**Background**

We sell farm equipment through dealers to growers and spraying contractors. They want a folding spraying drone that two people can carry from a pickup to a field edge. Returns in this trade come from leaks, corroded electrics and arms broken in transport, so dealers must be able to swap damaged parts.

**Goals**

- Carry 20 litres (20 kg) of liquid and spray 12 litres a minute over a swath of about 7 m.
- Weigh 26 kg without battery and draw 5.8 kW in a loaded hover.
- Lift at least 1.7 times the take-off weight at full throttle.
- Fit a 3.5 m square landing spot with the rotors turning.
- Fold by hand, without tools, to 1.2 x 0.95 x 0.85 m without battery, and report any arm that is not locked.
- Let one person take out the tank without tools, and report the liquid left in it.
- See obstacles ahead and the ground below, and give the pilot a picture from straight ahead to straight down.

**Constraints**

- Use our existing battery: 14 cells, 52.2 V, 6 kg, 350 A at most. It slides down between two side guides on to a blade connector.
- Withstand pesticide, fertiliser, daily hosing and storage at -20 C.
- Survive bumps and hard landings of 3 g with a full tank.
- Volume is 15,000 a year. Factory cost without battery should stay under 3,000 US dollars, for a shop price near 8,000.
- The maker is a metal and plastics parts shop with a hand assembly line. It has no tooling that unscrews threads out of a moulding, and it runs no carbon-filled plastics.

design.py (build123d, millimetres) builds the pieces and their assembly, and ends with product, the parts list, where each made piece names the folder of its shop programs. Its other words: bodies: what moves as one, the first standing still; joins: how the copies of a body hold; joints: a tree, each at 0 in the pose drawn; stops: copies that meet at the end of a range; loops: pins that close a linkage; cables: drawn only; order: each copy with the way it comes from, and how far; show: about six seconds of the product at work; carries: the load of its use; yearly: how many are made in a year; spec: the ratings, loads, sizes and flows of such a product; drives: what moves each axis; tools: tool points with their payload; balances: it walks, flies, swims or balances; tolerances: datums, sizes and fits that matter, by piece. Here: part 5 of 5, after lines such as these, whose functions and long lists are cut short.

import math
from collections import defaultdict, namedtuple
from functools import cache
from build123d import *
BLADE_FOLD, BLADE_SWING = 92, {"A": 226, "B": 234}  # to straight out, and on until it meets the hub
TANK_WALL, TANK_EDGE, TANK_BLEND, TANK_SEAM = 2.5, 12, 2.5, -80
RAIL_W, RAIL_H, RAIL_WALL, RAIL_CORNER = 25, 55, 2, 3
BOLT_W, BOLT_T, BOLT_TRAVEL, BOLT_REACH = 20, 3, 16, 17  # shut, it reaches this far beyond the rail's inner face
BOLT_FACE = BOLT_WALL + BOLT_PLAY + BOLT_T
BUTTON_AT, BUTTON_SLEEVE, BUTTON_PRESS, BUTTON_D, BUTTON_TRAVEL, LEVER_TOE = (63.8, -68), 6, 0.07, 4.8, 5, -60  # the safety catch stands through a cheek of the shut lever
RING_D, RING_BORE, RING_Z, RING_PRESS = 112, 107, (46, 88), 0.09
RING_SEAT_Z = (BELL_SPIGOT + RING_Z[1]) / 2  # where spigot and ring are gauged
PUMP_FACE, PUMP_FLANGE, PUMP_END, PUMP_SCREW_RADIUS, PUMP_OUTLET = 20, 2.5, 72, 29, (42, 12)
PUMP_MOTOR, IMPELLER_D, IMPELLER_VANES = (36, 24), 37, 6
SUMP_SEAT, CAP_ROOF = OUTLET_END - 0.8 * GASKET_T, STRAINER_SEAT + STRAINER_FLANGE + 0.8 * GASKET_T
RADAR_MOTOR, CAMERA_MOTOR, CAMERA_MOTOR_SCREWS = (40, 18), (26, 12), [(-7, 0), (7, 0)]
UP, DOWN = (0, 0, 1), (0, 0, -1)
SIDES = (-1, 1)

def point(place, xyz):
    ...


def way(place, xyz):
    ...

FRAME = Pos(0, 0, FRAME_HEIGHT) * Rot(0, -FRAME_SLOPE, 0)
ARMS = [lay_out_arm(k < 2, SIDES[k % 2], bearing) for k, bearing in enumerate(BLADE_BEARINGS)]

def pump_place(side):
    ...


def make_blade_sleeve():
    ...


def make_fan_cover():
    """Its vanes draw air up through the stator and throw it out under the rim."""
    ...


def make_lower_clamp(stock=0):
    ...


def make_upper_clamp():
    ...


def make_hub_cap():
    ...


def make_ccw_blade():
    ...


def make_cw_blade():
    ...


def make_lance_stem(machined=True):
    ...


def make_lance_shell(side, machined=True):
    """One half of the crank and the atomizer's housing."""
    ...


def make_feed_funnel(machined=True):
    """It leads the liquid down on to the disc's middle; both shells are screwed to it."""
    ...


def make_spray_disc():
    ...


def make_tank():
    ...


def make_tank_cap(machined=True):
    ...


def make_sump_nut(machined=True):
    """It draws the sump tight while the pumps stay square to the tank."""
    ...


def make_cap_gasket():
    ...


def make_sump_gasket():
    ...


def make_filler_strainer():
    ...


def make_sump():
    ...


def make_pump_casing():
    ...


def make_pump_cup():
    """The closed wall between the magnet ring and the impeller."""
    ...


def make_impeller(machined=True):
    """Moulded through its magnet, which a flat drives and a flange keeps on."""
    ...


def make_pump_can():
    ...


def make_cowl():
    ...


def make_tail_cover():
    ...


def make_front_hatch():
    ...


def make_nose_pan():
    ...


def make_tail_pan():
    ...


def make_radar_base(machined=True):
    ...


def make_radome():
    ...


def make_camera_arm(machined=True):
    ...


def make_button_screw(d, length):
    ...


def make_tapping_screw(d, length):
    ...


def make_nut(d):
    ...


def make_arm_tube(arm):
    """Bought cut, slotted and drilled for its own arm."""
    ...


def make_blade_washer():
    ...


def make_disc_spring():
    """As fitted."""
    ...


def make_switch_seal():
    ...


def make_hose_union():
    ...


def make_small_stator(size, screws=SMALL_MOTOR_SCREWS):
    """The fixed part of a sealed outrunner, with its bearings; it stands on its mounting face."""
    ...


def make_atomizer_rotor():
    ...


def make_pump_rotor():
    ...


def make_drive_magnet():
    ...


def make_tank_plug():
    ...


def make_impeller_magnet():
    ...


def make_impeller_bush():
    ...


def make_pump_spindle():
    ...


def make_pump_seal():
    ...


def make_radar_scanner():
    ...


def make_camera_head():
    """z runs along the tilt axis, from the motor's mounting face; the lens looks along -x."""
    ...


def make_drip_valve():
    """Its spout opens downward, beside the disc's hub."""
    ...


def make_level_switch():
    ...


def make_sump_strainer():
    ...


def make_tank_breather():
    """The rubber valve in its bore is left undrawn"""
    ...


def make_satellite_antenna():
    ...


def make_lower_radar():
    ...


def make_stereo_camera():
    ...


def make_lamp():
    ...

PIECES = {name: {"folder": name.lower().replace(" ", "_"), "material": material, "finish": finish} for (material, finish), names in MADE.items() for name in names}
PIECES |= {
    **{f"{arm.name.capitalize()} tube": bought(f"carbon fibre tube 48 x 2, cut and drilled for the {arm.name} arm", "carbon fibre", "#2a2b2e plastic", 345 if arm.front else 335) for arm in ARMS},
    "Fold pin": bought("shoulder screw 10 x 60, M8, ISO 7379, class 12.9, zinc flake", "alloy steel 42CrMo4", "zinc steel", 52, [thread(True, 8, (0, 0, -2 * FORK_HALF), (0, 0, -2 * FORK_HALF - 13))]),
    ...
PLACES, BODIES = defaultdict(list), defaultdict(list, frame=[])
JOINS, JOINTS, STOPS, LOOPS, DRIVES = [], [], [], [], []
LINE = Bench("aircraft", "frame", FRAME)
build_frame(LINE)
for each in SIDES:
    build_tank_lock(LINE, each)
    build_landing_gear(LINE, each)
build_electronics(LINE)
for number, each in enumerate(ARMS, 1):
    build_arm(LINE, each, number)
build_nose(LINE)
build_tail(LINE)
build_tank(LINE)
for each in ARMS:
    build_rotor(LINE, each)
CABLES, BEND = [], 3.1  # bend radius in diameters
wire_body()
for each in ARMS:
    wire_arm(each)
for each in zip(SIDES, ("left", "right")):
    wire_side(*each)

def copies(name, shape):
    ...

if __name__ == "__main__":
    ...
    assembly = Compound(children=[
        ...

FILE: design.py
        *copies("Atomizer rotor", make_atomizer_rotor()),  # Atomizer rotor
        *copies("Drip valve", make_drip_valve()),  # Drip valve
        *copies("Right lance shell", make_lance_shell(-1)),  # Right lance shell
        *copies("Feed funnel", make_feed_funnel()),  # Feed funnel
        *copies("Spray disc", make_spray_disc()),  # Spray disc
        *copies("Lance stem", make_lance_stem()),  # Lance stem
        *copies("Rear right tube", make_arm_tube(ARMS[3])),  # Rear right tube
        *copies("Front hatch", make_front_hatch()),  # Front hatch
        *copies("Stereo camera", make_stereo_camera()),  # Stereo camera
        *copies("Lamp", make_lamp()),  # Lamp
        *copies("Radar base", make_radar_base()),  # Radar base
        *copies("Radar motor", make_small_stator(RADAR_MOTOR)),  # Radar motor
        *copies("Radar scanner", make_radar_scanner()),  # Radar scanner
        *copies("Cowl", make_cowl()),  # Cowl
        *copies("Radome", make_radome()),  # Radome
        *copies("Camera arm", make_camera_arm()),  # Camera arm
        *copies("Camera motor", make_small_stator(CAMERA_MOTOR, CAMERA_MOTOR_SCREWS)),  # Camera motor
        *copies("Camera head", make_camera_head()),  # Camera head
        *copies("Nose pan", make_nose_pan()),  # Nose pan
        *copies("Tail cover", make_tail_cover()),  # Tail cover
        *copies("Satellite antenna", make_satellite_antenna()),  # Satellite antenna
        *copies("Tail pan", make_tail_pan()),  # Tail pan
        *copies("Lower radar", make_lower_radar()),  # Lower radar
        *copies("Sump", make_sump()),  # Sump
        *copies("Sump nut", make_sump_nut()),  # Sump nut
        *copies("Pump casing", make_pump_casing()),  # Pump casing
        *copies("Pump seal", make_pump_seal()),  # Pump seal
        *copies("Pump can", make_pump_can()),  # Pump can
        *copies("Pump stator", make_small_stator(PUMP_MOTOR)),  # Pump stator
        *copies("Pump rotor", make_pump_rotor()),  # Pump rotor
        *copies("Drive magnet", make_drive_magnet()),  # Drive magnet
        *copies("Pump cup", make_pump_cup()),  # Pump cup
        *copies("Impeller magnet", make_impeller_magnet()),  # Impeller magnet
        *copies("Impeller", make_impeller()),  # Impeller
        *copies("Impeller bush", make_impeller_bush()),  # Impeller bush
        *copies("Pump spindle", make_pump_spindle()),  # Pump spindle
        *copies("Switch seal", make_switch_seal()),  # Switch seal
        *copies("Sump strainer", make_sump_strainer()),  # Sump strainer
        *copies("Level switch", make_level_switch()),  # Level switch
        *copies("Sump gasket", make_sump_gasket()),  # Sump gasket
        *copies("Tank", make_tank()),  # Tank
        *copies("Cap gasket", make_cap_gasket()),  # Cap gasket
        *copies("Filler strainer", make_filler_strainer()),  # Filler strainer
        *copies("Tank cap", make_tank_cap()),  # Tank cap
        *copies("Tank breather", make_tank_breather()),  # Tank breather
        *copies("Tank plug", make_tank_plug()),  # Tank plug
        *copies("Hose union", make_hose_union()),  # Hose union
        *copies("Fan cover", make_fan_cover()),  # Fan cover
        *copies("Lower clamp", make_lower_clamp()),  # Lower clamp
        *copies("Blade sleeve", make_blade_sleeve()),  # Blade sleeve
        *copies("Blade washer", make_blade_washer()),  # Blade washer
        *copies("CW blade", make_cw_blade()),  # CW blade
        *copies("Disc spring", make_disc_spring()),  # Disc spring
        *copies("Upper clamp", make_upper_clamp()),  # Upper clamp
        *copies("Hub cap", make_hub_cap()),  # Hub cap
        *copies("CCW blade", make_ccw_blade()),  # CCW blade
        *copies("Nut M10", make_nut(10)),  # Nut M10
        *copies("Nut M3", make_nut(3)),  # Nut M3
        *copies("Nut M4", make_nut(4)),  # Nut M4
        *copies("Nut M5", make_nut(5)),  # Nut M5
        *copies("Nut M8", make_nut(8)),  # Nut M8
        *copies("Screw M3x10", make_button_screw(3, 10)),  # Screw M3x10
        *copies("Screw M3x12", make_button_screw(3, 12)),  # Screw M3x12
        *copies("Screw M3x6", make_button_screw(3, 6)),  # Screw M3x6
        *copies("Screw M3x8", make_button_screw(3, 8)),  # Screw M3x8
        *copies("Screw M4x10", make_button_screw(4, 10)),  # Screw M4x10
        *copies("Screw M4x12", make_button_screw(4, 12)),  # Screw M4x12
        *copies("Screw M4x16", make_button_screw(4, 16)),  # Screw M4x16
        *copies("Screw M4x20", make_button_screw(4, 20)),  # Screw M4x20
        *copies("Screw M4x25", make_button_screw(4, 25)),  # Screw M4x25
        *copies("Screw M4x30", make_button_screw(4, 30)),  # Screw M4x30
        *copies("Screw M4x35", make_button_screw(4, 35)),  # Screw M4x35
        *copies("Screw M4x8", make_button_screw(4, 8)),  # Screw M4x8
        *copies("Screw M5x14", make_button_screw(5, 14)),  # Screw M5x14
        *copies("Screw M5x16", make_button_screw(5, 16)),  # Screw M5x16
        *copies("Screw M5x18", make_button_screw(5, 18)),  # Screw M5x18
        *copies("Screw M5x35", make_button_screw(5, 35)),  # Screw M5x35
        *copies("Screw M5x40", make_button_screw(5, 40)),  # Screw M5x40
        *copies("Screw M5x45", make_button_screw(5, 45)),  # Screw M5x45
        *copies("Screw M8x25", make_button_screw(8, 25)),  # Screw M8x25
        *copies("Tapping screw 2.9x13", make_tapping_screw(2.9, 13)),  # Tapping screw 2.9x13
        *copies("Tapping screw 2.9x9.5", make_tapping_screw(2.9, 9.5)),  # Tapping screw 2.9x9.5
        *copies("Tapping screw 3.5x16", make_tapping_screw(3.5, 16)),  # Tapping screw 3.5x16
    ])

BLADES = [joint["name"] for joint in JOINTS if "blade" in joint["name"]]
FOLDS = [joint for joint in JOINTS if joint["name"].endswith(" arm")]
SPREAD = {name: 0 for joint in FOLDS for name in (joint["name"], *joint["after"])}
STOWING = [SPREAD, SPREAD | {f"{arm.name} button": BUTTON_TRAVEL for arm in ARMS}]  # catches pressed; front arms freed and folded, then the rear ones
for left, right in (FOLDS[:2], FOLDS[2:]):
    STOWING.append(STOWING[-1] | left["after"] | right["after"])
    STOWING.append(STOWING[-1] | {joint["name"]: joint["range"][1] for joint in (left, right)})
product = {
    "name": "Folding crop-spraying quadcopter, 20 L",
    "yearly": 15000,
    "pieces": PIECES,
    "bodies": dict(BODIES),
    "joins": JOINS,
    "joints": JOINTS,
    "stops": STOPS,
    "loops": LOOPS,
    "drives": DRIVES,
    "tools": [{"on": "Tank-1", "at": point(FRAME, (TANK_SEAM - 25, 0, 30)), "payload_kg": 20}],
    "balances": True,
    "tolerances": {  # the rotor ring's seat stays tight in frost
        "Bell cap": {"features": [{"at": [(RING_BORE + RING_PRESS) / 2, 0, RING_SEAT_Z], "size": "js7"}]},
        "Rotor ring": {"features": [{"at": [RING_BORE / 2, 0, RING_SEAT_Z - RING_Z[0]], "size": "JS7"}]},
    },
    # Rails: 52.2 V (60 V at most) from the 14-cell pack at the tail connector, 115 A in hover and 335 A peak, by 35 mm2 leads and 350 A pins to the power board.
    #   The pack holds the main switch, fuse and cell protection; the remote's stop command reaches every driver over CAN.
    #   52 V, 30 A fused, by two 4 mm2 leads to the spray board; 52 V, 5 A fused, by a lead of its own to the avionics board.
    #   12 V 1 A from 100 V converters: one on each controller and on the spray board; four on the avionics board (processor and link; radar; cameras and lower radar; lamps and locks).
    # Rotor motors, limited to 77 A: a potted controller board each, sensorless; two 8 mm2 leads from the power board and three phase leads, all on 120 A pins; their own CAN bus.
    # Pumps, limited to 2.5 A, and atomizers, to 9.7 A: four sensorless bridges on the spray board, a multi-core lead each; the pumps' leads part at the tank plugs.
    # Flow meter, level switch (through the left tank plug) and three load cells: inputs of the spray board, which shares the second CAN bus with the radars.
    # Both radars, two lamps, four lock sensors and two satellite antennas: plugs of the avionics board, one lead each. The radar's and the camera's motors have drivers of their own.
    # Both cameras (Ethernet and 12 V) and the two radio antennas: sockets of the link module, which one lead joins to the avionics board.
    # The four grey runs are hoses 7 x 10, from pump to flow meter and on through the rear arm and lance to the drip valve; they stand among the cables
    "cables": CABLES,
    "order": LINE.steps,
    "carries": [{"on": ["Tank-1"], "newtons": 200}],
    "show": [
        *({"move": pose, "seconds": 0.4} for pose in STOWING[1:] + STOWING[-2::-1]),
        {"move": {name: BLADE_FOLD for name in BLADES}, "seconds": 1},
        {"move": {f"{arm.name} rotor": 1440 * arm.hand for arm in ARMS} | {"left pump": -2880, "right pump": -2880, "left atomizer": 3600, "right atomizer": -3600, "radar scan": 1080, "camera tilt": -60}, "seconds": 3.5, "steady": True},
    ],
    "spec": {
        "grams": 26000, "volts": 52.2, "watts": 5800,  # without battery; the power is that of a loaded hover
        "loads": [{"on": f"Lower clamp-{k}", "newtons": 257, "way": UP} for k in (1, 3)]  # full thrust of a front and a rear rotor
                 + [{"on": f"Tank bolt-{k}", "newtons": 230, "way": way(at, DOWN), "at": point(at, (0, RAIL_W / 2 + BOLT_REACH - BOLT_T, BOLT_FACE))}
                    for k, at in enumerate(PLACES["Tank bolt"], 1)],  # the full tank, thrown upward with twice its weight
        "flows": [{"of": "water", "bar": 1.4, "in": point(FRAME, (TANK_SEAM - 14, 0, SUMP_SEAT + 6)), "out": point(FRAME * pump_place(side), (PUMP_OUTLET[0] - 2, 0, PUMP_OUTLET[1]))} for side in SIDES],
    },
}
